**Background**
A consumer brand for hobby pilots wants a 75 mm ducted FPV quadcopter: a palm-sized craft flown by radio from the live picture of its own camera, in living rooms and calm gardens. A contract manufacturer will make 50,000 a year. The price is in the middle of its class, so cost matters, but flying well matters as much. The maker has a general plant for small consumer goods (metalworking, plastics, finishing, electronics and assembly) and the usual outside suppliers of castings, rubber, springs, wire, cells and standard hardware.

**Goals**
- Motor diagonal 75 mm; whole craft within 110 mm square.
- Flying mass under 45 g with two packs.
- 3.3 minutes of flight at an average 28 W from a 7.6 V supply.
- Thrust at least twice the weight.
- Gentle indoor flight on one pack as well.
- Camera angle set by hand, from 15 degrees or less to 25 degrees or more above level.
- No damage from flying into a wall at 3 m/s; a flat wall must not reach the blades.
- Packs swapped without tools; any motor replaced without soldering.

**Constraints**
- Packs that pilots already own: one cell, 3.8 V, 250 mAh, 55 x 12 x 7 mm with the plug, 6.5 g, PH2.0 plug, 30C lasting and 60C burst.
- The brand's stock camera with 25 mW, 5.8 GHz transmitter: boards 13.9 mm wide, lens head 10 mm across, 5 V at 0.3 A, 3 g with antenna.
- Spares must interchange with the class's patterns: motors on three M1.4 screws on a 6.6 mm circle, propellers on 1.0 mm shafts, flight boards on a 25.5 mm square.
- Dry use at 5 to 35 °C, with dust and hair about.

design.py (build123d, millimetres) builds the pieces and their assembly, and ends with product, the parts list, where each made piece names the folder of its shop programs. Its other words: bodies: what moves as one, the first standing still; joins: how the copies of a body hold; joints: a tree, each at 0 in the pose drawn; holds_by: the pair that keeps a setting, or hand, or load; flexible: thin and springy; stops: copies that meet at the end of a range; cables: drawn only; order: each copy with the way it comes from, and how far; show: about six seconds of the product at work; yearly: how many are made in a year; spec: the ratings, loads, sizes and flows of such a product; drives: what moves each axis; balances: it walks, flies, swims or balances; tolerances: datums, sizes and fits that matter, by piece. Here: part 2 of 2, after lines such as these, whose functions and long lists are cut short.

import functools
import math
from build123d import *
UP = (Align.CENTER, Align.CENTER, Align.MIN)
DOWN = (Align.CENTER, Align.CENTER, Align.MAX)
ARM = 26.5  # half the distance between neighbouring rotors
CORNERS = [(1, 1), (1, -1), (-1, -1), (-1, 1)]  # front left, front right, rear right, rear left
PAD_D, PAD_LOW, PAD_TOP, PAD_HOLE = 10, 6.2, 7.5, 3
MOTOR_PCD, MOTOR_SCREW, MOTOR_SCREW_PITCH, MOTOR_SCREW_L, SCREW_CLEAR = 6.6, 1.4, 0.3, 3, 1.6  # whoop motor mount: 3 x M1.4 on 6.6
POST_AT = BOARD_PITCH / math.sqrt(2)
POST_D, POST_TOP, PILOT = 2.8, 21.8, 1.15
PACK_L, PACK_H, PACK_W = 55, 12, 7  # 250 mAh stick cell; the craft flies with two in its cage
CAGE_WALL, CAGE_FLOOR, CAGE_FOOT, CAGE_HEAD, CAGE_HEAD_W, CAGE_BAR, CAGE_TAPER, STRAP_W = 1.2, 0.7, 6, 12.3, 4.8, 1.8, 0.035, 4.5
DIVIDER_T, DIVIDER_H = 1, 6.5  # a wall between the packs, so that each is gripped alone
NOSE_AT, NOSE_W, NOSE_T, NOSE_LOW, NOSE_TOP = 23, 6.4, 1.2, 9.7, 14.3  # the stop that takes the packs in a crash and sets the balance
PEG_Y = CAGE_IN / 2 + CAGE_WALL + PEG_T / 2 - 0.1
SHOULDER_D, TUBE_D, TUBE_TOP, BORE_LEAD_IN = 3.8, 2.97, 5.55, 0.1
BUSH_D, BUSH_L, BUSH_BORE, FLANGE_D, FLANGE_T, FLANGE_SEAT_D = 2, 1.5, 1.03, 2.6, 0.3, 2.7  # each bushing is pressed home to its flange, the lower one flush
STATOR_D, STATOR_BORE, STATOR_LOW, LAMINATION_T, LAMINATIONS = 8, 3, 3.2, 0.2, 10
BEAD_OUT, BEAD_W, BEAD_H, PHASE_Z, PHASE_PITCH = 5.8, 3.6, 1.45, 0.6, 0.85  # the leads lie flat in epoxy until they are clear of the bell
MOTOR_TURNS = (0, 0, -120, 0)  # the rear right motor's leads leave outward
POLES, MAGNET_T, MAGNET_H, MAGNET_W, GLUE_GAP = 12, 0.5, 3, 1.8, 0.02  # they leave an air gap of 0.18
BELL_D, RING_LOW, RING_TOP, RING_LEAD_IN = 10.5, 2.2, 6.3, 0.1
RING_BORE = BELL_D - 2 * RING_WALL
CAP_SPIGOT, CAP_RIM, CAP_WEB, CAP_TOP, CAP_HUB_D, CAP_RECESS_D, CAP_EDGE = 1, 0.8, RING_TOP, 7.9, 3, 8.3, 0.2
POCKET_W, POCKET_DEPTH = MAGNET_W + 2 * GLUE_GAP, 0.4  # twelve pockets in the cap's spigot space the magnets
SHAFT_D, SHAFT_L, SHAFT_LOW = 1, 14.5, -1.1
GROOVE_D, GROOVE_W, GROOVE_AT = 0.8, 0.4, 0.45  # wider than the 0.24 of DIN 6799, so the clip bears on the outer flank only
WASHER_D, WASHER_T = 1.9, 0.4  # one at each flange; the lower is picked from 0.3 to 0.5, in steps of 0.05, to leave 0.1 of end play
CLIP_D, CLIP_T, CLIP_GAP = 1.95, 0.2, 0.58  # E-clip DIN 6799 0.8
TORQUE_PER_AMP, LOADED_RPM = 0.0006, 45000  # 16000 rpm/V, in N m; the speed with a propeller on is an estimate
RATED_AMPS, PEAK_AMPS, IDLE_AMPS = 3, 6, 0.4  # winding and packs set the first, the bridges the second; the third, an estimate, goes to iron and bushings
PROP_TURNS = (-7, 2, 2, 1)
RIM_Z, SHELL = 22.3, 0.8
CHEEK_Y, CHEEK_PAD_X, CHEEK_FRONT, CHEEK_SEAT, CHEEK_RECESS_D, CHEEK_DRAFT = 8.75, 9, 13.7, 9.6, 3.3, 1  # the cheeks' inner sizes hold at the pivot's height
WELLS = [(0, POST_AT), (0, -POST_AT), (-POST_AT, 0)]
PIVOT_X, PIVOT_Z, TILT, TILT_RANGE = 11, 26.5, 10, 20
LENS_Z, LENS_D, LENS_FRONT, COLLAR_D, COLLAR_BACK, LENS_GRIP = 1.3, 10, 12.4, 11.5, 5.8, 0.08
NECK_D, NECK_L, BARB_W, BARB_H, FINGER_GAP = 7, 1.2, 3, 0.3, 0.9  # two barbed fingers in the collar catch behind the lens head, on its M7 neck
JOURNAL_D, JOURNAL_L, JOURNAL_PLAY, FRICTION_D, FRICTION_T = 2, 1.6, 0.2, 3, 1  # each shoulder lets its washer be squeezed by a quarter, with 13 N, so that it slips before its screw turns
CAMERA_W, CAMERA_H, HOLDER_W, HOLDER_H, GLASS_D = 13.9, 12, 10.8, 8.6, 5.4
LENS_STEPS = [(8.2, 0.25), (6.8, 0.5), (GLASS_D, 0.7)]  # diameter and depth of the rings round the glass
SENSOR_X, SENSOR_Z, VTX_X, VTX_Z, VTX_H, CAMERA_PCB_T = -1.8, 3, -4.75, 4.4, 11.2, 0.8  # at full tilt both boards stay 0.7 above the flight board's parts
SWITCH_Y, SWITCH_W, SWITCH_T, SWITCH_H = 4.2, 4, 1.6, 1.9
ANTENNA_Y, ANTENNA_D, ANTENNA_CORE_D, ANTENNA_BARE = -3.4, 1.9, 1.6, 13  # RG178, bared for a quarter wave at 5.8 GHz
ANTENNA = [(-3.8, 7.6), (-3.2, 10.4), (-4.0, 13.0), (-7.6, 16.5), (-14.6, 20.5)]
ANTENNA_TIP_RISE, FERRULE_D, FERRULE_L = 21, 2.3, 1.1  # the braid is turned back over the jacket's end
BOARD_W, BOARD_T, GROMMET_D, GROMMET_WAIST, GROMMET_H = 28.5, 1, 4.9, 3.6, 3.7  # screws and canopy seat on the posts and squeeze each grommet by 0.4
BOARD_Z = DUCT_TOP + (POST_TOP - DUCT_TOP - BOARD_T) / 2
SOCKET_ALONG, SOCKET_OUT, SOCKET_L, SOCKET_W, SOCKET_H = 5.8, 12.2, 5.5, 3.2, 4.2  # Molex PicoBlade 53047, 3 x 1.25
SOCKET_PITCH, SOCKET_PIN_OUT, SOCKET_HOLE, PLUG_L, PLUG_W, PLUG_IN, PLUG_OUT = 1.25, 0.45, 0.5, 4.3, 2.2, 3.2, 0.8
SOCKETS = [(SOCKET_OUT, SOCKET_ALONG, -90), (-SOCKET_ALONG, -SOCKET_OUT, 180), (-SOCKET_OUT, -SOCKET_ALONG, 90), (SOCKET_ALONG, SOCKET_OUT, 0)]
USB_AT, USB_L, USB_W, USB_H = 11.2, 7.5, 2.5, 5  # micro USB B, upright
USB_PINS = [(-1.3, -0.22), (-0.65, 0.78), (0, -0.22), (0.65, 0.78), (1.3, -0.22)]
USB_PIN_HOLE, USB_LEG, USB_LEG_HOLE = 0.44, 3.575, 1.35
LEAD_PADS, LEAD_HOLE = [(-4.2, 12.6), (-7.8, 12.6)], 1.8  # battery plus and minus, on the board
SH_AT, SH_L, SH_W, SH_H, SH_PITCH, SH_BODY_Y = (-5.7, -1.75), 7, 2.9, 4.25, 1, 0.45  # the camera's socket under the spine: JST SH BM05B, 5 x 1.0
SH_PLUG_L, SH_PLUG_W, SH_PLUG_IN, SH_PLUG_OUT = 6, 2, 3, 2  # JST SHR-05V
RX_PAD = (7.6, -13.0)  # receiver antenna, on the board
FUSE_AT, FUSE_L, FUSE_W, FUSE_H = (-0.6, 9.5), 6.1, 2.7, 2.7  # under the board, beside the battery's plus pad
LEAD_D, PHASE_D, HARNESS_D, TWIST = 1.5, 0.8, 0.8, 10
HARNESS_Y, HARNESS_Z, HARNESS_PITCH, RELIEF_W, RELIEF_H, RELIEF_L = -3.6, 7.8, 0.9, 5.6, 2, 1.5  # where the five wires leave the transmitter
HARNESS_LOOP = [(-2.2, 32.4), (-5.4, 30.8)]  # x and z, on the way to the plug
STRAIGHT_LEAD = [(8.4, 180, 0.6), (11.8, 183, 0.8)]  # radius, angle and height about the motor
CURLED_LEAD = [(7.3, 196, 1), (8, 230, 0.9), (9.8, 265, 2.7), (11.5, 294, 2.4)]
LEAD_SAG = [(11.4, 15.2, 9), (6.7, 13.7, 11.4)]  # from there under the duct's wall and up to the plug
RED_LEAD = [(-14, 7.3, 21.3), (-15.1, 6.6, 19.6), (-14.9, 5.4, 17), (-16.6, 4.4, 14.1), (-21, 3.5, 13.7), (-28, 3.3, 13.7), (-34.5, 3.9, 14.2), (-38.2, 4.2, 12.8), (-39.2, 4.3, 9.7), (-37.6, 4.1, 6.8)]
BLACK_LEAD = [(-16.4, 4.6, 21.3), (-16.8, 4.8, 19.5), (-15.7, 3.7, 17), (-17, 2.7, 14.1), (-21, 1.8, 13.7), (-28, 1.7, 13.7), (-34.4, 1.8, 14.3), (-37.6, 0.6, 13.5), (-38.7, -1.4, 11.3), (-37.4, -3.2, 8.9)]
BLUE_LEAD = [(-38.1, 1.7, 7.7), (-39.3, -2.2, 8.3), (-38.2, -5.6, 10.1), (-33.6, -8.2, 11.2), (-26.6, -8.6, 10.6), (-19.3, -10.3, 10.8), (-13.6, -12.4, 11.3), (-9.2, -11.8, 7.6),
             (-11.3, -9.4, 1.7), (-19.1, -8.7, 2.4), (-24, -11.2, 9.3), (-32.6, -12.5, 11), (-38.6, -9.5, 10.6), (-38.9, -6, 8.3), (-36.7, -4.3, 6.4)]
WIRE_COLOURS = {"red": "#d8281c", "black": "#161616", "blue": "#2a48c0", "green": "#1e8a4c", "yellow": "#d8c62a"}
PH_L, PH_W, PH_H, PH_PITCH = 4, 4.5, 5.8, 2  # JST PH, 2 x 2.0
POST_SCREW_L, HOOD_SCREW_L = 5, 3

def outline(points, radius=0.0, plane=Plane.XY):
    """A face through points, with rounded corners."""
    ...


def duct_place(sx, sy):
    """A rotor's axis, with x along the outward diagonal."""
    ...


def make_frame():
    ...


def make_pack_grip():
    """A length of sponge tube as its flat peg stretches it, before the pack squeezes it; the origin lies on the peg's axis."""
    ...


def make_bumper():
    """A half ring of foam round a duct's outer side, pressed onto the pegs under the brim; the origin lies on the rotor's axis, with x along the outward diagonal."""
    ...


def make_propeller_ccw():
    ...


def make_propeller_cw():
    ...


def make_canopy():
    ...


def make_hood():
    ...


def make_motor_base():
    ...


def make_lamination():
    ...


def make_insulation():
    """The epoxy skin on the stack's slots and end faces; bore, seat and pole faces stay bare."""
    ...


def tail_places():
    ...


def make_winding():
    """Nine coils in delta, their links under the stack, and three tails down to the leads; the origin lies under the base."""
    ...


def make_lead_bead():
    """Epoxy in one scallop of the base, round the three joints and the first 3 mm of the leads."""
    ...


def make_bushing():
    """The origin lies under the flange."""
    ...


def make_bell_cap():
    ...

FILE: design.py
def make_rotor_ring():
    with BuildPart() as ring:
        Cylinder(BELL_D / 2, RING_TOP - RING_LOW, align=UP)
        Hole(RING_BORE / 2)
        chamfer(ring.edges().filter_by(GeomType.CIRCLE).group_by(Axis.Z)[-1].sort_by(SortBy.RADIUS)[0], RING_LEAD_IN)
    return ring.part


def make_magnet():
    outer = RING_BORE / 2 - GLUE_GAP
    with BuildPart() as magnet:
        with BuildSketch():
            Circle(outer)
            Circle(outer - MAGNET_T, mode=Mode.SUBTRACT)
            Rectangle(RING_BORE, MAGNET_W, align=(Align.MIN, Align.CENTER), mode=Mode.INTERSECT)
        extrude(amount=-MAGNET_H)
    return magnet.part


def make_shaft():
    with BuildPart() as shaft:
        Cylinder(SHAFT_D / 2, SHAFT_L, align=UP)
        chamfer(shaft.edges().filter_by(GeomType.CIRCLE), 0.1)
        with BuildSketch(Plane.XY.offset(GROOVE_AT)):
            Circle(SHAFT_D)
            Circle(GROOVE_D / 2, mode=Mode.SUBTRACT)
        extrude(amount=GROOVE_W, mode=Mode.SUBTRACT)
    return shaft.part


def make_thrust_washer():
    with BuildPart() as washer:
        Cylinder(WASHER_D / 2, WASHER_T, align=UP)
        Hole(BUSH_BORE / 2)
    return washer.part


def make_shaft_clip():
    with BuildPart() as clip:
        with BuildSketch():
            Circle(CLIP_D / 2)
            Circle(GROOVE_D / 2, mode=Mode.SUBTRACT)
            Rectangle(CLIP_D, CLIP_GAP, align=(Align.MIN, Align.CENTER), mode=Mode.SUBTRACT)
        extrude(amount=CLIP_T)
    return clip.part


def screw(length, head_d, head_h, flange_d=0.0, shoulder=0.0):
    """A 1.4 mm cross-head screw; the origin lies under its head."""
    with BuildPart() as body:
        Cylinder(head_d / 2, head_h, align=UP)
        fillet(body.edges().sort_by(Axis.Z)[-1], head_h / 2)
        if flange_d:
            Cylinder(flange_d / 2, 0.3, align=UP)
        if shoulder:
            Cylinder(JOURNAL_D / 2, shoulder, align=DOWN)
        Cylinder(MOTOR_SCREW / 2, shoulder + length, align=DOWN)
        with BuildSketch(Plane.XY.offset(head_h)):
            Rectangle(1.4, 0.35)
            Rectangle(0.35, 1.4)
        extrude(amount=-0.45, mode=Mode.SUBTRACT)
    return body.part


def make_motor_screw():
    return screw(MOTOR_SCREW_L, 2.5, 0.6)


def make_post_screw():
    return screw(POST_SCREW_L, 2.4, 0.9, 3.7)


def make_hood_screw():
    return screw(HOOD_SCREW_L, FRICTION_D, 0.5, shoulder=JOURNAL_L)


def make_friction_washer():
    """At its free length; the origin lies under the hood screw's head."""
    with BuildPart() as washer:
        Cylinder(FRICTION_D / 2, FRICTION_T, align=DOWN)
        Hole(JOURNAL_D / 2)
    return washer.part


# ---- flight board and what plugs into it ----
USB_PLACE = Location((-USB_AT / math.sqrt(2), USB_AT / math.sqrt(2), 0), (0, 0, 45))
SH_PLACE = Rot(0, 0, -45) * Pos(*SH_AT, BOARD_T) * Rot(0, 0, 90)


def socket_place(k):
    """Motor socket k on the board's underside."""
    x, y, turn = SOCKETS[k]
    return Location((x, y, 0), (0, 0, turn))


def board_outline():
    with BuildSketch() as board:
        Rectangle(BOARD_W, BOARD_W)
        with PolarLocations(POST_AT, 4, 45):
            Circle(GROMMET_WAIST / 2, mode=Mode.SUBTRACT)
        with PolarLocations(POST_AT + 0.7, 4, 45):
            Rectangle(4, 6, align=(Align.MIN, Align.CENTER), mode=Mode.SUBTRACT)
    return board.sketch


def make_flight_board():
    with BuildPart() as board:
        extrude(board_outline(), BOARD_T)
        with Locations([socket_place(k) * Pos(0, SOCKET_PIN_OUT) for k in range(4)]):
            with GridLocations(SOCKET_PITCH, 0, 3, 1):
                Hole(SOCKET_HOLE / 2)
        with Locations(USB_PLACE):
            with Locations(USB_PINS):
                Hole(USB_PIN_HOLE / 2)
            with GridLocations(2 * USB_LEG, 0, 2, 1):
                Hole(USB_LEG_HOLE / 2)
        with Locations(LEAD_PADS):
            Hole(LEAD_HOLE / 2)
    return board.part


def make_grommet():
    """At its free height; the origin lies in its middle."""
    with BuildPart() as grommet:
        Cylinder(GROMMET_D / 2, GROMMET_H)
        fillet(grommet.edges().filter_by(GeomType.CIRCLE), 0.3)
        with BuildSketch(Plane.XY.offset(-BOARD_T / 2)):
            Circle(GROMMET_D)
            Circle(GROMMET_WAIST / 2, mode=Mode.SUBTRACT)
        extrude(amount=BOARD_T, mode=Mode.SUBTRACT)
        Hole(POST_D / 2)
    return grommet.part


def make_motor_socket():
    with BuildPart() as socket:
        Box(SOCKET_L, SOCKET_W, SOCKET_H, align=DOWN)
        with Locations((0, 0, -SOCKET_H)):
            Box(PLUG_L, PLUG_W, PLUG_IN, align=UP, mode=Mode.SUBTRACT)
            with Locations((PLUG_L / 2 - 0.6, PLUG_W / 2, 0)):
                Box(0.6, SOCKET_W, PLUG_IN, align=(Align.CENTER, Align.MIN, Align.MIN), mode=Mode.SUBTRACT)
        with Locations((0, SOCKET_PIN_OUT)):
            with GridLocations(SOCKET_PITCH, 0, 3, 1):
                Cylinder(SOCKET_HOLE / 2 - 0.04, BOARD_T + 0.5, align=UP)
    return socket.part


def make_motor_plug():
    """Its key runs in the socket's slot."""
    with BuildPart() as plug:
        Box(PLUG_L + 0.02, PLUG_W + 0.02, PLUG_IN, align=UP)
        Box(SOCKET_L, SOCKET_W, PLUG_OUT, align=DOWN)
        with Locations((PLUG_L / 2 - 0.6, PLUG_W / 2, 0)):
            Box(0.5, 0.8, PLUG_IN - 0.5, align=UP)
    return plug.part


def make_camera_socket():
    """It stands on its solder tabs."""
    with BuildPart() as socket:
        with Locations((0, SH_BODY_Y)):
            Box(SH_L, SH_W, SH_H, align=UP)
        with Locations((0, SH_BODY_Y, SH_H)):
            Box(SH_PLUG_L, SH_PLUG_W, SH_PLUG_IN, align=DOWN, mode=Mode.SUBTRACT)
            with Locations((SH_PLUG_L / 2 - 0.3, SH_PLUG_W / 2)):
                Box(0.6, SH_W, SH_PLUG_IN, align=DOWN, mode=Mode.SUBTRACT)
        with Locations((0, SH_BODY_Y - SH_W / 2)):
            with GridLocations(SH_PITCH, 0, 5, 1):
                Box(0.2, 1.4, 0.2, align=UP)
    return socket.part


def make_camera_plug():
    """Its key runs in the socket's slot; the origin lies in the socket's mouth."""
    with BuildPart() as plug:
        Box(SH_PLUG_L + 0.02, SH_PLUG_W + 0.02, SH_PLUG_IN, align=DOWN)
        Box(SH_L, SH_W, SH_PLUG_OUT, align=UP)
        with Locations((SH_PLUG_L / 2 - 0.3, SH_PLUG_W / 2)):
            Box(0.5, 0.8, SH_PLUG_IN - 0.5, align=DOWN)
    return plug.part


def make_usb_socket():
    def mouth(w, h):
        return outline([(-w / 2, h / 2), (-w / 2, 0), (-w / 2 + 0.8, -h / 2), (w / 2 - 0.8, -h / 2), (w / 2, 0), (w / 2, h / 2)], 0.3)
    with BuildPart() as socket:
        extrude(mouth(USB_L, USB_W), USB_H, dir=(0, 0, -1))
        extrude(mouth(6.9, 1.85).moved(Location((0, 0, -USB_H))), 3.5, dir=(0, 0, 1), mode=Mode.SUBTRACT)
        with Locations((0, 0.35, -1)):
            Box(5, 0.6, USB_H - 1.6, align=DOWN)
        with Locations(USB_PINS):
            Cylinder(USB_PIN_HOLE / 2 - 0.04, BOARD_T + 0.3, align=UP)
        with Locations((-USB_LEG, 0, -0.1), (USB_LEG, 0, -0.1)):
            Box(0.3, 1, BOARD_T + 0.4, align=UP)
    return socket.part


def make_fuse():
    """The origin lies on the board's underside."""
    with BuildPart() as body:
        Box(FUSE_W, FUSE_L, FUSE_H, align=DOWN)
    return body.part


def make_pack():
    """The origin lies in the middle of the cap's face; the plug points to -x."""
    with BuildPart() as pack:
        Box(PACK_L - PH_L, PACK_W, PACK_H, align=(Align.MIN, Align.CENTER, Align.CENTER))
        fillet(pack.edges().filter_by(Axis.X), 0.8)
        Box(PH_L, PH_W, PH_H, align=(Align.MAX, Align.CENTER, Align.CENTER))
        with Locations((-PH_L / 2, 0, PH_H / 2)):
            Box(PH_L, 1, 0.6)
    return pack.part


def make_battery_plug():
    """The lead's shrouded half; its slot takes the key of the pack's plug."""
    with BuildPart() as plug:
        Box(PH_L + 2, PH_W + 1.1, PH_H + 1.2, align=(Align.MAX, Align.CENTER, Align.CENTER))
        Box(PH_L, PH_W - 0.02, PH_H - 0.02, align=(Align.MAX, Align.CENTER, Align.CENTER), mode=Mode.SUBTRACT)
        Box(PH_L, 1.1, PH_H, align=(Align.MAX, Align.CENTER, Align.MIN), mode=Mode.SUBTRACT)
    return plug.part


# ---- camera unit, in the hood's coordinates ----
def make_camera():
    with BuildPart() as camera:
        with Locations(Plane((COLLAR_BACK, 0, LENS_Z), z_dir=(1, 0, 0), x_dir=(0, 1, 0))):
            with Locations((0, 0, NECK_L)):
                Cylinder(LENS_D / 2, LENS_FRONT - COLLAR_BACK - NECK_L, align=UP)
            chamfer(camera.edges().sort_by(Axis.X)[-1], 0.4)
            Cylinder(NECK_D / 2, NECK_L, align=UP)
            with Locations((0, 0, LENS_FRONT - COLLAR_BACK)):
                for ring_d, depth in LENS_STEPS:
                    Cylinder(ring_d / 2, depth, align=DOWN, mode=Mode.SUBTRACT)
            Box(HOLDER_W, HOLDER_H, COLLAR_BACK - SENSOR_X, align=DOWN)
        with BuildSketch(Plane.YZ.offset(SENSOR_X)):
            with Locations((0, SENSOR_Z)):
                RectangleRounded(CAMERA_W, CAMERA_H, 1.2)
        extrude(amount=-CAMERA_PCB_T)
    return camera.part


def make_lens_glass():
    with BuildPart() as glass:
        with BuildSketch(Plane.XY.offset(LENS_Z)):
            with BuildLine():
                rim = Polyline((LENS_FRONT - 0.05, 0.3), (LENS_FRONT - 0.05, 0), (LENS_FRONT - 0.7, 0), (LENS_FRONT - 0.7, GLASS_D / 2 - 0.1))
                TangentArc(rim @ 0, rim @ 1, tangent=(0, 1))
            make_face()
        revolve(axis=Axis((0, 0, LENS_Z), (1, 0, 0)))
    return glass.part


def make_video_transmitter():
    """A board behind the camera's, on a header, with its radio chip."""
    gap = SENSOR_X - CAMERA_PCB_T - VTX_X
    with BuildPart() as transmitter:
        with BuildSketch(Plane.YZ.offset(VTX_X)):
            with Locations((0, VTX_Z)):
                RectangleRounded(CAMERA_W, VTX_H, 1.2)
        extrude(amount=-CAMERA_PCB_T)
        with Locations((VTX_X, 0, VTX_Z - VTX_H / 2 + 1.4)):
            Box(gap, 10, 1.8, align=(Align.MIN, Align.CENTER, Align.CENTER))
        with Locations((VTX_X - CAMERA_PCB_T, 0, VTX_Z - 1)):
            Box(0.9, 6, 6, align=(Align.MAX, Align.CENTER, Align.CENTER))
    return transmitter.part


def make_channel_switch():
    """The transmitter's push button, at its top left corner under the hood's rear edge."""
    with BuildPart() as switch:
        with Locations((VTX_X - CAMERA_PCB_T - SWITCH_T / 2, SWITCH_Y, VTX_Z + VTX_H / 2 - 0.5)):
            Box(SWITCH_T, SWITCH_W, SWITCH_H, align=DOWN)
            Box(SWITCH_T / 2, SWITCH_W / 2.5, 0.5, align=UP)
    return switch.part


def make_harness_relief():
    """A bead of adhesive that clamps the five wires to the transmitter's back, so that tilting bends the wires and not their joints."""
    with BuildPart() as bead:
        with BuildSketch(Plane.YZ.offset(VTX_X - CAMERA_PCB_T)):
            with Locations((HARNESS_Y, HARNESS_Z)):
                SlotOverall(RELIEF_W, RELIEF_H)
                SlotCenterToCenter(4 * HARNESS_PITCH, HARNESS_D, mode=Mode.SUBTRACT)
        extrude(amount=-RELIEF_L)
    return bead.part


def antenna_end():
    x, z = ANTENNA[-1]
    return Plane((x, ANTENNA_Y, z), z_dir=Vector(-1, 0, 0).rotate(Axis.Y, ANTENNA_TIP_RISE))


def make_antenna():
    end = antenna_end()
    with BuildPart() as antenna:
        with BuildLine() as path:
            Spline([(x, ANTENNA_Y, z) for x, z in ANTENNA], tangents=[(0.15, 0, 1), end.z_dir])
        with BuildSketch(Plane(path.line @ 0, z_dir=path.line % 0)):
            Circle(ANTENNA_D / 2)
        sweep()
        with BuildSketch(end):
            Circle(FERRULE_D / 2)
        extrude(amount=-FERRULE_L)
    return antenna.part


def make_antenna_tip():
    with BuildPart() as tip:
        with BuildSketch(antenna_end()):
            Circle(ANTENNA_CORE_D / 2)
        extrude(amount=ANTENNA_BARE)
    return tip.part


# ---- where the pieces stand ----
HOOD_PLACE = Location((PIVOT_X, 0, PIVOT_Z), (0, -TILT, 0))
PIVOT_PLACES = [HOOD_PLACE * Pos(0, side * (CHEEK_Y + JOURNAL_L), 0) * Rot(-90 * side, 0, 0) for side in (1, -1)]
BOARD_PLACE = Location((0, 0, BOARD_Z), (0, 0, 45))
MOTOR_PLACES = [duct_place(*corner) * Pos(0, 0, PAD_TOP) * Rot(0, 0, turn) for corner, turn in zip(CORNERS, MOTOR_TURNS)]
PACK_PLACES = [Location((NOSE_AT + PH_L - PACK_L, side * (PACK_W + DIVIDER_T) / 2, CAGE_FLOOR + PACK_H / 2)) for side in (1, -1)]
SH_PLUG_PLACE = BOARD_PLACE * SH_PLACE * Pos(0, SH_BODY_Y, SH_H)
PROP_PLACES = [Location((sx * ARM, sy * ARM, PAD_TOP + CAP_TOP), (0, 0, turn)) for (sx, sy), turn in zip(CORNERS, PROP_TURNS)]
CLIP_Z = SHAFT_LOW + GROOVE_AT


# ---- wiring ----
def cable(d, colour, points, bodies=None, ends=None):
    """A wire on a smooth curve through points; ends: the ways that it leaves and arrives, where a plug or hole sets them."""
    curve = Edge.make_spline([Vector(p) for p in points], parameters=list(range(len(points))))
    ways = [curve.tangent_at(Vector(p)) for p in points]
    if ends:
        ways[0], ways[-1] = ends
    return {"d": d, "finish": WIRE_COLOURS[colour] + " plastic",
            "through": [[body, [round(v, 2) for v in Vector(p)], [round(v, 3) for v in way]] for body, p, way in zip(bodies or ["frame"] * len(points), points, ways)]}


def motor_lead(k):
    """Three phase wires from the tails of motor k, flat through its bead and then twisted to its plug. The rear right lead curls round its motor."""
    motor, plug = MOTOR_PLACES[k], BOARD_PLACE * socket_place(k) * Pos(0, 0, -SOCKET_H - PLUG_OUT)
    sx, sy = CORNERS[k]
    way = [(BEAD_OUT, 180, PHASE_Z), *(CURLED_LEAD if MOTOR_TURNS[k] else STRAIGHT_LEAD)]
    points = [(motor * Rot(0, 0, angle) * Pos(r, 0, z)).position for r, angle, z in way]
    path = Edge.make_spline([*points, *(Vector(sx * x, sy * y, z) for x, y, z in LEAD_SAG), plug.position])
    steps, lay = round(path.length / TWIST * 4), 0.62 * PHASE_D
    frames = [path.location_at(i / steps, frame_method=FrameMethod.CORRECTED) for i in range(1, steps - 1)]
    strands = [[(frame * Rot(0, 0, 90 * i + 120 * phase) * Pos(lay, 0)).position for i, frame in enumerate(frames)] for phase in range(3)]
    potted = [[(motor * Pos(along, y, z)).position for along in (x, (x - BEAD_OUT) / 2, -BEAD_OUT)] for x, y, z in tail_places()]
    contacts = [[(plug * Pos(SOCKET_PITCH * n, SOCKET_PIN_OUT)).position] for n in (-1, 0, 1)]
    for row in (potted, contacts):  # the wires fan out to each row of ends without crossing
        for strand, end in zip(sorted(strands, key=lambda wire: wire[0].dot(row[2][0] - row[0][0])), row):
            strand[:0] = end
            strand.reverse()
    return [cable(PHASE_D, "red" if sx == sy else "black", strand) for strand in strands]


def battery_lead():
    """Red and black from the board's top, round its edge and through the frame's open middle to the two plugs, and the blue link that puts the packs in series."""
    plus, minus = [(BOARD_PLACE * Pos(x, y, BOARD_T + LEAD_D / 2)).position for x, y in LEAD_PADS]
    back, y, mid = PACK_PLACES[0].position - Vector(PH_L + 2, 0, 0)
    high, low = mid + PH_PITCH / 2, mid - PH_PITCH / 2
    runs = {"red": [plus, *RED_LEAD, (back, y, low)], "black": [minus, *BLACK_LEAD, (back, -y, high)], "blue": [(back, y, high), *BLUE_LEAD, (back, -y, low)]}
    return [cable(LEAD_D, colour, points, ends=((-1, 0, 0), (1, 0, 0))) for colour, points in runs.items()]


def camera_harness():
    """Five wires side by side, in a slack arch from the transmitter's back down into the plug."""
    wires = []
    for k, colour in enumerate(("red", "black", "green", "blue", "yellow"), -2):
        side, contact = HARNESS_Y + k * HARNESS_PITCH, (SH_PLUG_PLACE * Pos(k * SH_PITCH, 0, SH_PLUG_OUT)).position
        held = [(HOOD_PLACE * Pos(VTX_X - CAMERA_PCB_T - out, side, HARNESS_Z)).position for out in (0, RELIEF_L + 1)]
        loop = [(x, side + (contact.Y - side) * n / len(HARNESS_LOOP), z) for n, (x, z) in enumerate(HARNESS_LOOP, 1)]
        wires.append(cable(HARNESS_D, colour, [*held, *loop, contact], ["hood"] * 2 + ["frame"] * (len(loop) + 1), ((held[1] - held[0]).normalized(), (0, 0, -1))))
    return wires


def receiver_antenna():
    """A quarter wave at 2.4 GHz, tucked under the right wing."""
    return cable(0.6, "black", [(BOARD_PLACE * Pos(*RX_PAD, BOARD_T)).position, (12, -5.6, 22.2), (7, -10.6, 21.9), (2.5, -12.6, 23.3), (-3, -11.6, 24.3), (-8, -8.2, 24.7), (-12, -6, 24.9)])


if __name__ == "__main__":
    base, lamination, winding, bushing = make_motor_base(), make_lamination(), make_winding(), make_bushing()
    cap, ring, magnet, shaft = make_bell_cap(), make_rotor_ring(), make_magnet(), make_shaft()
    washer, clip, motor_screw, post_screw, hood_screw = make_thrust_washer(), make_shaft_clip(), make_motor_screw(), make_post_screw(), make_hood_screw()
    cw, ccw, grommet, socket, plug = make_propeller_cw(), make_propeller_ccw(), make_grommet(), make_motor_socket(), make_motor_plug()
    pack, battery_plug, grip, friction_washer = make_pack(), make_battery_plug(), make_pack_grip(), make_friction_washer()
    insulation, bead, bumper = make_insulation(), make_lead_bead(), make_bumper()
    assembly = Compound(children=[
        Location((0, 0, 0)) * make_frame(),  # Frame-1
        Location((0, 0, RIM_Z)) * make_canopy(),  # Canopy-1
        HOOD_PLACE * make_hood(),  # Camera hood-1
        *[PROP_PLACES[k] * cw for k in (0, 2)],  # Propeller CW
        *[PROP_PLACES[k] * ccw for k in (1, 3)],  # Propeller CCW
        *[motor * base for motor in MOTOR_PLACES],  # Motor base
        *[motor * seat * bushing for motor in MOTOR_PLACES for seat in (Pos(0, 0, FLANGE_T) * Rot(180, 0, 0), Pos(0, 0, TUBE_TOP))],  # Bushing
        *[motor * Pos(0, 0, STATOR_LOW + k * LAMINATION_T) * lamination for motor in MOTOR_PLACES for k in range(LAMINATIONS)],  # Stator lamination
        *[motor * Pos(0, 0, STATOR_LOW) * insulation for motor in MOTOR_PLACES],  # Stator insulation
        *[motor * winding for motor in MOTOR_PLACES],  # Stator winding
        *[motor * bead for motor in MOTOR_PLACES],  # Motor lead bead
        *[motor * Pos(0, 0, RING_TOP) * cap for motor in MOTOR_PLACES],  # Bell cap
        *[motor * Pos(0, 0, RING_LOW) * ring for motor in MOTOR_PLACES],  # Rotor ring
        *[motor * Rot(0, 0, k * 360 / POLES) * Pos(0, 0, RING_TOP - CAP_SPIGOT + POCKET_DEPTH) * magnet for motor in MOTOR_PLACES for k in range(POLES)],  # Rotor magnet
        *[motor * Pos(0, 0, SHAFT_LOW) * shaft for motor in MOTOR_PLACES],  # Motor shaft
        *[motor * Pos(0, 0, z) * washer for motor in MOTOR_PLACES for z in (CLIP_Z + CLIP_T, CAP_WEB - WASHER_T)],  # Thrust washer
        *[motor * Pos(0, 0, CLIP_Z) * clip for motor in MOTOR_PLACES],  # Shaft clip
        *[motor * Rot(0, 0, 120 * k) * Pos(MOTOR_PCD / 2, 0, PAD_LOW - PAD_TOP) * Rot(180, 0, 0) * motor_screw for motor in MOTOR_PLACES for k in range(3)],  # Motor screw
        BOARD_PLACE * make_flight_board(),  # Flight board-1
        *[Rot(0, 0, 90 * k) * Pos(POST_AT, 0, BOARD_Z + BOARD_T / 2) * grommet for k in range(4)],  # Grommet
        *[BOARD_PLACE * socket_place(k) * socket for k in range(4)],  # Motor socket
        *[BOARD_PLACE * socket_place(k) * Pos(0, 0, -SOCKET_H) * plug for k in range(4)],  # Motor plug
        BOARD_PLACE * USB_PLACE * make_usb_socket(),  # USB socket-1
        BOARD_PLACE * Pos(*FUSE_AT) * make_fuse(),  # Fuse-1
        BOARD_PLACE * SH_PLACE * make_camera_socket(),  # Camera socket-1
        SH_PLUG_PLACE * make_camera_plug(),  # Camera plug-1
        *[Location(at) * post_screw for at in [(POST_AT, 0, POST_TOP), *[(x, y, POST_TOP + SHELL - 0.1) for x, y in WELLS]]],  # Post screw
        *[place * hood_screw for place in PIVOT_PLACES],  # Hood screw
        *[place * friction_washer for place in PIVOT_PLACES],  # Friction washer
        HOOD_PLACE * make_camera(),  # Camera-1
        HOOD_PLACE * make_lens_glass(),  # Lens glass-1
        HOOD_PLACE * make_video_transmitter(),  # Video transmitter-1
        HOOD_PLACE * make_channel_switch(),  # Channel switch-1
        HOOD_PLACE * make_harness_relief(),  # Harness strain relief-1
        HOOD_PLACE * make_antenna(),  # Video antenna-1
        HOOD_PLACE * make_antenna_tip(),  # Antenna tip-1

        *[Rot(0, 0, turn) * Pos(0, PEG_Y, CAGE_BAR) * grip for turn in (0, 180)],  # Pack grip
        *[duct_place(*corner) * bumper for corner in CORNERS],  # Bumper
        *[place * pack for place in PACK_PLACES],  # Battery pack
        *[place * battery_plug for place in PACK_PLACES],  # Battery plug
    ])

ROTORS = ["front left rotor", "front right rotor", "rear right rotor", "rear left rotor"]
PROPELLERS = ["Propeller CW-1", "Propeller CCW-1", "Propeller CW-2", "Propeller CCW-2"]
CAMERA_UNIT = "FPV camera 700 TVL 120 deg with 5.8 GHz 25 mW transmitter, 5 V 0.3 A"
ANTENNA_UNIT = "5.8 GHz whip antenna of RG178 coaxial cable"
SMOKE, DARK_SMOKE = "#68645b plastic", "#24231f plastic"  # the mouldings are translucent


def copies(name, k, each):
    """The copies of a piece that belong to motor k."""
    return [f"{name}-{k * each + i + 1}" for i in range(each)]


def put(names, way=None, travel=8, **more):
    return {"put": [names] if isinstance(names, str) else names, **({"from": way, "travel": travel} if way else {}), **more}


def motor_joins(k):
    n, sheets = k + 1, copies("Stator lamination", k, LAMINATIONS)
    return [*[[bush, f"Motor base-{n}", "press"] for bush in copies("Bushing", k, 2)],
            *[[sheet, f"Motor base-{n}", "glue"] for sheet in sheets], [f"Stator insulation-{n}", sheets[-1], "glue"],
            [f"Stator winding-{n}", f"Stator insulation-{n}", "tie"], [f"Motor lead bead-{n}", f"Motor base-{n}", "glue"],
            *[[pole, f"Rotor ring-{n}", "glue"] for pole in copies("Rotor magnet", k, POLES)],
            [f"Rotor ring-{n}", f"Bell cap-{n}", "glue"], [f"Motor shaft-{n}", f"Bell cap-{n}", "press"],
            [PROPELLERS[k], f"Motor shaft-{n}", "press"], [f"Shaft clip-{n}", f"Motor shaft-{n}", "snap"],
            [f"Motor socket-{n}", "Flight board-1", "solder"], [f"Grommet-{n}", "Flight board-1", "snap"],
            [f"Motor plug-{n}", f"Motor socket-{n}", "press"]]  # a plug holds by its contacts and friction ramps, and pulls out by hand


def motor_steps(k):
    n, up, down = k + 1, [0, 0, 1], [0, 0, -1]
    (lower, upper), (lower_washer, upper_washer) = copies("Bushing", k, 2), copies("Thrust washer", k, 2)
    first, *sheets = copies("Stator lamination", k, LAMINATIONS)
    # The sheets are stacked on a keyed mandrel, where the epoxy is fused on and holds them together; the leads are soldered to the tails before the stator goes on its base.
    # Each bell is spun on a balancing machine and trimmed to G6.3 with a few milligrams of putty, which are not drawn
    return [{"group": f"stator {n}", "steps": [put(first), *[put(sheet, up, 1) for sheet in sheets],
                                               put(f"Stator insulation-{n}", in_place="poured"), put(f"Stator winding-{n}", in_place="wound")]},
            {"group": f"bell {n}", "steps": [put(f"Bell cap-{n}"), put(f"Motor shaft-{n}", down, 10), put(f"Rotor ring-{n}", down, 10), put(copies("Rotor magnet", k, POLES), down, 10)]},
            {"group": f"motor {n}", "steps": [put(f"Motor base-{n}"), put(lower, down, 3), put(upper, up, 3), put(f"@stator {n}", up, 7), put(f"Motor lead bead-{n}", in_place="poured"),
                                              put(upper_washer, up, 2), put(f"@bell {n}", up, 10), put(lower_washer, down, 2),
                                              put(f"Shaft clip-{n}", [round(v, 3) for v in -MOTOR_PLACES[k].x_axis.direction], 7)]},
            put(f"@motor {n}", up, 16), put(copies("Motor screw", k, 3), down, 5)]


product = {
    "name": "75 mm ducted brushless FPV quadcopter",
    "yearly": 50000,
    "pieces": {
        "Frame": {"folder": "frame", "material": "PP", "finish": SMOKE},
        "Canopy": {"folder": "canopy", "material": "PP", "finish": DARK_SMOKE},
        "Camera hood": {"folder": "camera_hood", "material": "PP", "finish": DARK_SMOKE},
        "Propeller CW": {"folder": "propeller_cw", "material": "PC", "finish": "#48453e plastic"},
        "Propeller CCW": {"folder": "propeller_ccw", "material": "PC", "finish": "#48453e plastic"},
        "Motor base": {"folder": "motor_base", "material": "aluminium 6061-T6", "finish": "black anodised"},
        "Stator lamination": {"folder": "stator_lamination", "material": "electrical steel M270-35A", "finish": "steel"},
        "Bell cap": {"folder": "bell_cap", "material": "aluminium 6061-T6", "finish": "#c8241c anodised"},
        "Rotor ring": {"folder": "rotor_ring", "material": "mild steel S235", "finish": "blackened steel"},
        "Motor shaft": {"folder": "motor_shaft", "material": "stainless steel 420", "finish": "stainless steel"},
        "Flight board": {"folder": "flight_board", "material": "FR4", "finish": "black plastic"},
        "Stator winding": {"bought": "enamelled copper wire 0.2 mm, wound as 9 coils of 12 turns in delta for 16000 rpm/V", "material": "copper", "finish": "copper", "grams": 0.2},
        "Stator insulation": {"bought": "insulating epoxy resin powder, class F, fused on 0.05 thick", "material": "epoxy resin", "finish": "#2f6b4a plastic", "grams": 0.009},
        "Motor lead bead": {"bought": "bead of flexible epoxy resin", "material": "epoxy resin", "finish": "black plastic", "grams": 0.012},
        "Rotor magnet": {"bought": f"N52H neodymium arc magnet {MAGNET_W} x {MAGNET_T} x {MAGNET_H} for a {RING_BORE:g} bore, nickel plated", "material": "neodymium", "finish": "nickel", "grams": 0.021},
        "Bushing": {"bought": "oiled sintered bronze flanged plain bearing 1 x 2 x 1.5, flange 2.6 x 0.3", "material": "sintered bronze", "finish": "bronze", "grams": 0.027},
        "Thrust washer": {"bought": "hardened steel shim washer 1 x 1.9 x 0.4", "material": "spring steel", "finish": "steel", "grams": 0.007},
        "Shaft clip": {"bought": "spring steel E-clip for a 0.8 groove, to DIN 6799", "material": "spring steel", "finish": "blackened steel", "grams": 0.003, "flexible": True},
        "Motor screw": {"bought": "cross-head screw M1.4 x 3, with locking patch", "material": "steel", "finish": "blackened steel", "grams": 0.05,
                        "threads": [{"male": True, "d": MOTOR_SCREW, "pitch": MOTOR_SCREW_PITCH, "from": [0, 0, 0], "to": [0, 0, -MOTOR_SCREW_L]}]},
        "Post screw": {"bought": "self-tapping washer-head screw 1.4 x 5 for plastics", "material": "steel", "finish": "blackened steel", "grams": 0.09,
                       "threads": [{"male": True, "d": MOTOR_SCREW, "pitch": -0.45, "from": [0, 0, 0], "to": [0, 0, -POST_SCREW_L]}]},
        "Hood screw": {"bought": "self-tapping shoulder screw 1.4 x 3 for plastics, shoulder 2 x 1.6", "material": "steel", "finish": "blackened steel", "grams": 0.1,
                       "threads": [{"male": True, "d": MOTOR_SCREW, "pitch": -0.45, "from": [0, 0, -JOURNAL_L], "to": [0, 0, -JOURNAL_L - HOOD_SCREW_L]}]},
        "Friction washer": {"bought": "NBR rubber washer 2 x 3 x 1, 80 Shore A", "material": "rubber NBR", "finish": "black rubber", "grams": 0.005},
        "Grommet": {"bought": "rubber damping grommet for a 3.6 hole in a 1 mm board", "material": "rubber", "finish": "black rubber", "grams": 0.05},
        "Motor socket": {"bought": "Molex PicoBlade 53047-0310 header, 3 x 1.25", "material": "PA6", "finish": "#e9e2cc plastic", "grams": 0.1},
        "Motor plug": {"bought": "Molex PicoBlade 51021-0300 plug with crimped contacts, 3 x 1.25", "material": "PA6", "finish": "white plastic", "grams": 0.07},
        "USB socket": {"bought": "micro USB B socket, upright", "material": "brass", "finish": "nickel", "grams": 0.3},
        "Fuse": {"bought": "surface-mount fuse 15 A, 6.1 x 2.7 x 2.7", "material": "glass", "finish": "white plastic", "grams": 0.12},
        "Camera socket": {"bought": "JST SH BM05B-SRSS-TB header, 5 x 1.0", "material": "PA6", "finish": "#e9e2cc plastic", "grams": 0.09},
        "Camera plug": {"bought": "JST SH SHR-05V-S-B plug with crimped contacts, 5 x 1.0", "material": "PA6", "finish": "white plastic", "grams": 0.05},
        "Camera": {"bought": CAMERA_UNIT, "material": "ABS", "finish": "black plastic", "grams": 1.8},
        "Lens glass": {"bought": CAMERA_UNIT, "material": "glass", "finish": "#2b2740 plastic", "grams": 0.05},
        "Video transmitter": {"bought": CAMERA_UNIT, "material": "FR4", "finish": "black plastic", "grams": 0.9},
        "Channel switch": {"bought": CAMERA_UNIT, "material": "PA6", "finish": "#cfc7a0 plastic", "grams": 0.02},
        "Harness strain relief": {"bought": "bead of flexible epoxy resin", "material": "epoxy resin", "finish": "black plastic", "grams": 0.015},
        "Video antenna": {"bought": ANTENNA_UNIT, "material": "copper", "finish": "#d9b48c plastic", "grams": 0.2},
        "Antenna tip": {"bought": ANTENNA_UNIT, "material": "PTFE", "finish": "#e8e8ec plastic", "grams": 0.05},
        "Pack grip": {"bought": "EPDM sponge tube 4.5 x 9.5, cut to 6", "material": "foam", "finish": "black rubber", "grams": 0.065},
        "Bumper": {"bought": "firm EVA foam half ring 44.3 x 56.4, die-cut from 4.5 sheet, with four 0.9 holes", "material": "foam", "finish": "black rubber", "grams": 0.43},
        # A foil pouch with no protection circuit, as these packs are sold; it comes out to be charged on a charger of its own.
        "Battery pack": {"bought": "lithium polymer battery pack 3.8 V 0.25 Ah 30C, 55 x 12 x 7, PH2.0 plug", "material": "aluminium", "finish": "aluminium", "grams": 6.5},
        "Battery plug": {"bought": "PH2.0 shrouded plug with solid pins", "material": "PA6", "finish": "white plastic", "grams": 0.25},
    },
    "bodies": {
        "frame": ["Frame-1"],
        "hood": ["Camera hood-1", "Camera-1", "Lens glass-1", "Video transmitter-1", "Channel switch-1", "Harness strain relief-1", "Video antenna-1", "Antenna tip-1", *copies("Hood screw", 0, 2), *copies("Friction washer", 0, 2)],
        **{rotor: [PROPELLERS[k], *[f"{name}-{k + 1}" for name in ("Bell cap", "Rotor ring", "Motor shaft", "Shaft clip")], *copies("Thrust washer", k, 2), *copies("Rotor magnet", k, POLES)]
           for k, rotor in enumerate(ROTORS)},
    },
    "joins": [*[join for k in range(4) for join in motor_joins(k)],
              ["USB socket-1", "Flight board-1", "solder"], ["Fuse-1", "Flight board-1", "solder"], ["Camera-1", "Camera hood-1", "snap"], ["Video antenna-1", "Video transmitter-1", "solder"],
              ["Harness strain relief-1", "Video transmitter-1", "glue"], ["Camera socket-1", "Flight board-1", "solder"], ["Camera plug-1", "Camera socket-1", "press"],
              *[[f"Pack grip-{n}", "Frame-1", "press"] for n in (1, 2)],
              *[[bumper, "Frame-1", "press"] for bumper in copies("Bumper", 0, 4)],
              *[[f"Battery plug-{n}", f"Battery pack-{n}", "press"] for n in (1, 2)]],  # held by its contacts, and pulled off by hand
    "joints": [*[{"name": rotor, "type": "hinge", "on": "frame", "moves": rotor, "at": [sx * ARM, sy * ARM, PAD_TOP + STATOR_LOW], "axis": [0, 0, 1]} for rotor, (sx, sy) in zip(ROTORS, CORNERS)],
               {"name": "camera tilt", "type": "hinge", "on": "frame", "moves": "hood", "at": [PIVOT_X, 0, PIVOT_Z], "axis": [0, -1, 0], "range": [0, TILT_RANGE],
                "holds_by": ["Friction washer-1", "Canopy-1"]}],  # and the second washer alike; 10 to 30 degrees above level
    "stops": [{"joint": "camera tilt", "at": end, "between": ["Camera hood-1", "Canopy-1"]} for end in (0, TILT_RANGE)],
    # 3 A lasting in the propeller's wash: a hot winding loses 1.3 W, and as the bridges chop to 3.4 V the packs give 5.7 A in all. 6 A for three seconds: 5 W, 4 V and 13 A.
    "drives": [{"joint": rotor, "by": [f"Stator winding-{k + 1}", f"Rotor ring-{k + 1}"], "rated": round(TORQUE_PER_AMP * (RATED_AMPS - IDLE_AMPS), 4),
                "peak": round(TORQUE_PER_AMP * (PEAK_AMPS - IDLE_AMPS), 4), "speed": 6 * LOADED_RPM} for k, rotor in enumerate(ROTORS)],
    "balances": True,
    # Rails: VBAT, two packs in series, 7.6 V, 7.5 A lasting and 15 A burst, by the red, blue and black 22 AWG lead to J1, the 15 A fuse F1 and the shunt R1; its copper bears 24 A.
    #        On one cell, a shorting plug from the box closes the second battery plug
    #        The processor reads voltage and current, eases the throttle at the packs' burst current, and after three seconds to 7.5 A and 3 A a motor, and warns on the screen before a cell runs down.
    #        +5V, step-up and step-down converter U5 on the board, 1 A, so that one cell is enough: camera unit (0.3 A). J9 and J10 are pads for a buzzer and lights, which are not fitted.
    #        +3V3, regulator U6 from +5V or from USB, 0.5 A: processor U1, gyro U2, screen overlay U3, receiver U4, speed controllers U11 to U14. USB reaches no other rail.
    # Motors: front left, front right, rear right, rear left from the bridges of U11 to U14 (5 A, 6 A peak, each with a shunt for its motor's current), by sockets J11 to J14 and three twisted wires each.
    # Camera: five wires and a plug to J3. Receiver antenna: J8. No brakes, encoders, fans or stop button: the bridges brake and sense back-EMF,
    # the radio's arming switch and failsafe stop the motors, and the battery plugs are the hard cut.
    "cables": [*[wire for k in range(4) for wire in motor_lead(k)], *battery_lead(), *camera_harness(), receiver_antenna()],
    "order": [
        put("Frame-1"), put(copies("Pack grip", 0, 2), [0, 0, 1], 8), put(copies("Bumper", 0, 4), [0, 0, -1], 8),
        *[step for k in range(4) for step in motor_steps(k)],
        # The battery lead and the receiver's antenna are soldered on the bench; the battery plugs drop through the frame's open middle as the board goes on.
        {"group": "board", "steps": [put("Flight board-1"), put([*copies("Motor socket", 0, 4), "USB socket-1", "Fuse-1"], [0, 0, -1], 4), put("Camera socket-1", [0, 0, 1], 4),
                                     *[put(f"Grommet-{k + 1}", way, 5) for k, way in enumerate(([1, 0, 0], [0, 1, 0], [-1, 0, 0], [0, -1, 0]))]]},
        put("@board", [0, 0, 1], 12), put("Post screw-1", [0, 0, 1], 6),
        # The whip is soldered to the transmitter beforehand, and bends out through its window as the camera goes in
        {"group": "top", "steps": [put("Camera hood-1"), put(["Camera-1", "Lens glass-1", "Video transmitter-1", "Channel switch-1"], [-math.cos(math.radians(TILT)), 0, -math.sin(math.radians(TILT))], 24),
                                   put("Harness strain relief-1", in_place="poured"), put("Canopy-1", [0, 0, 1], 20),
                                   *[put(f"{name}-{n}", [0, side, 0], 22) for n, side in ((1, 1), (2, -1)) for name in ("Friction washer", "Hood screw")],
                                   put(["Video antenna-1", "Antenna tip-1"], [-0.1, 0, 1], 8)]},
        # The harness's plug is pushed home through the camera bay, just before the top comes down on its posts.
        put("Camera plug-1", [0, 0, 1], 5), put("@top", [0, 0, 1], 10), put(copies("Post screw", 0, 4)[1:], [0, 0, 1], 18),
        put(copies("Motor plug", 0, 4), [0, 0, -1], 18),
        put(PROPELLERS, [0, 0, 1], 12),
        put("Battery pack-1", [-1, 0, 0], 80), put("Battery pack-2", [-1, 0, 0], 80), put(copies("Battery plug", 0, 2), [-1, 0, 0], 8),
    ],
    "show": [{"move": {"camera tilt": TILT_RANGE}, "seconds": 1},
             {"move": {rotor: -sx * sy * 720 for rotor, (sx, sy) in zip(ROTORS, CORNERS)}, "seconds": 1.5},
             {"move": {rotor: -sx * sy * 3600 for rotor, (sx, sy) in zip(ROTORS, CORNERS)}, "seconds": 3, "steady": True},
             {"move": {"camera tilt": 0}, "seconds": 1}],
    "tolerances": {"Motor shaft": {"features": [{"at": [SHAFT_D / 2, 0, SHAFT_L / 2], "size": "h5"}]},
                   "Bell cap": {"features": [{"at": [0, 0, CAP_RIM], "size": "H6"}]},
                   "Motor base": {"features": [{"at": [0, 0, STATOR_LOW], "size": "H6"}]}},
    "spec": {"size": [109, 109, None], "grams": 41.3, "volts": 7.6, "watts": 28, "run_hours": 0.055},  # 28.3 g and two packs of 6.5 g
}
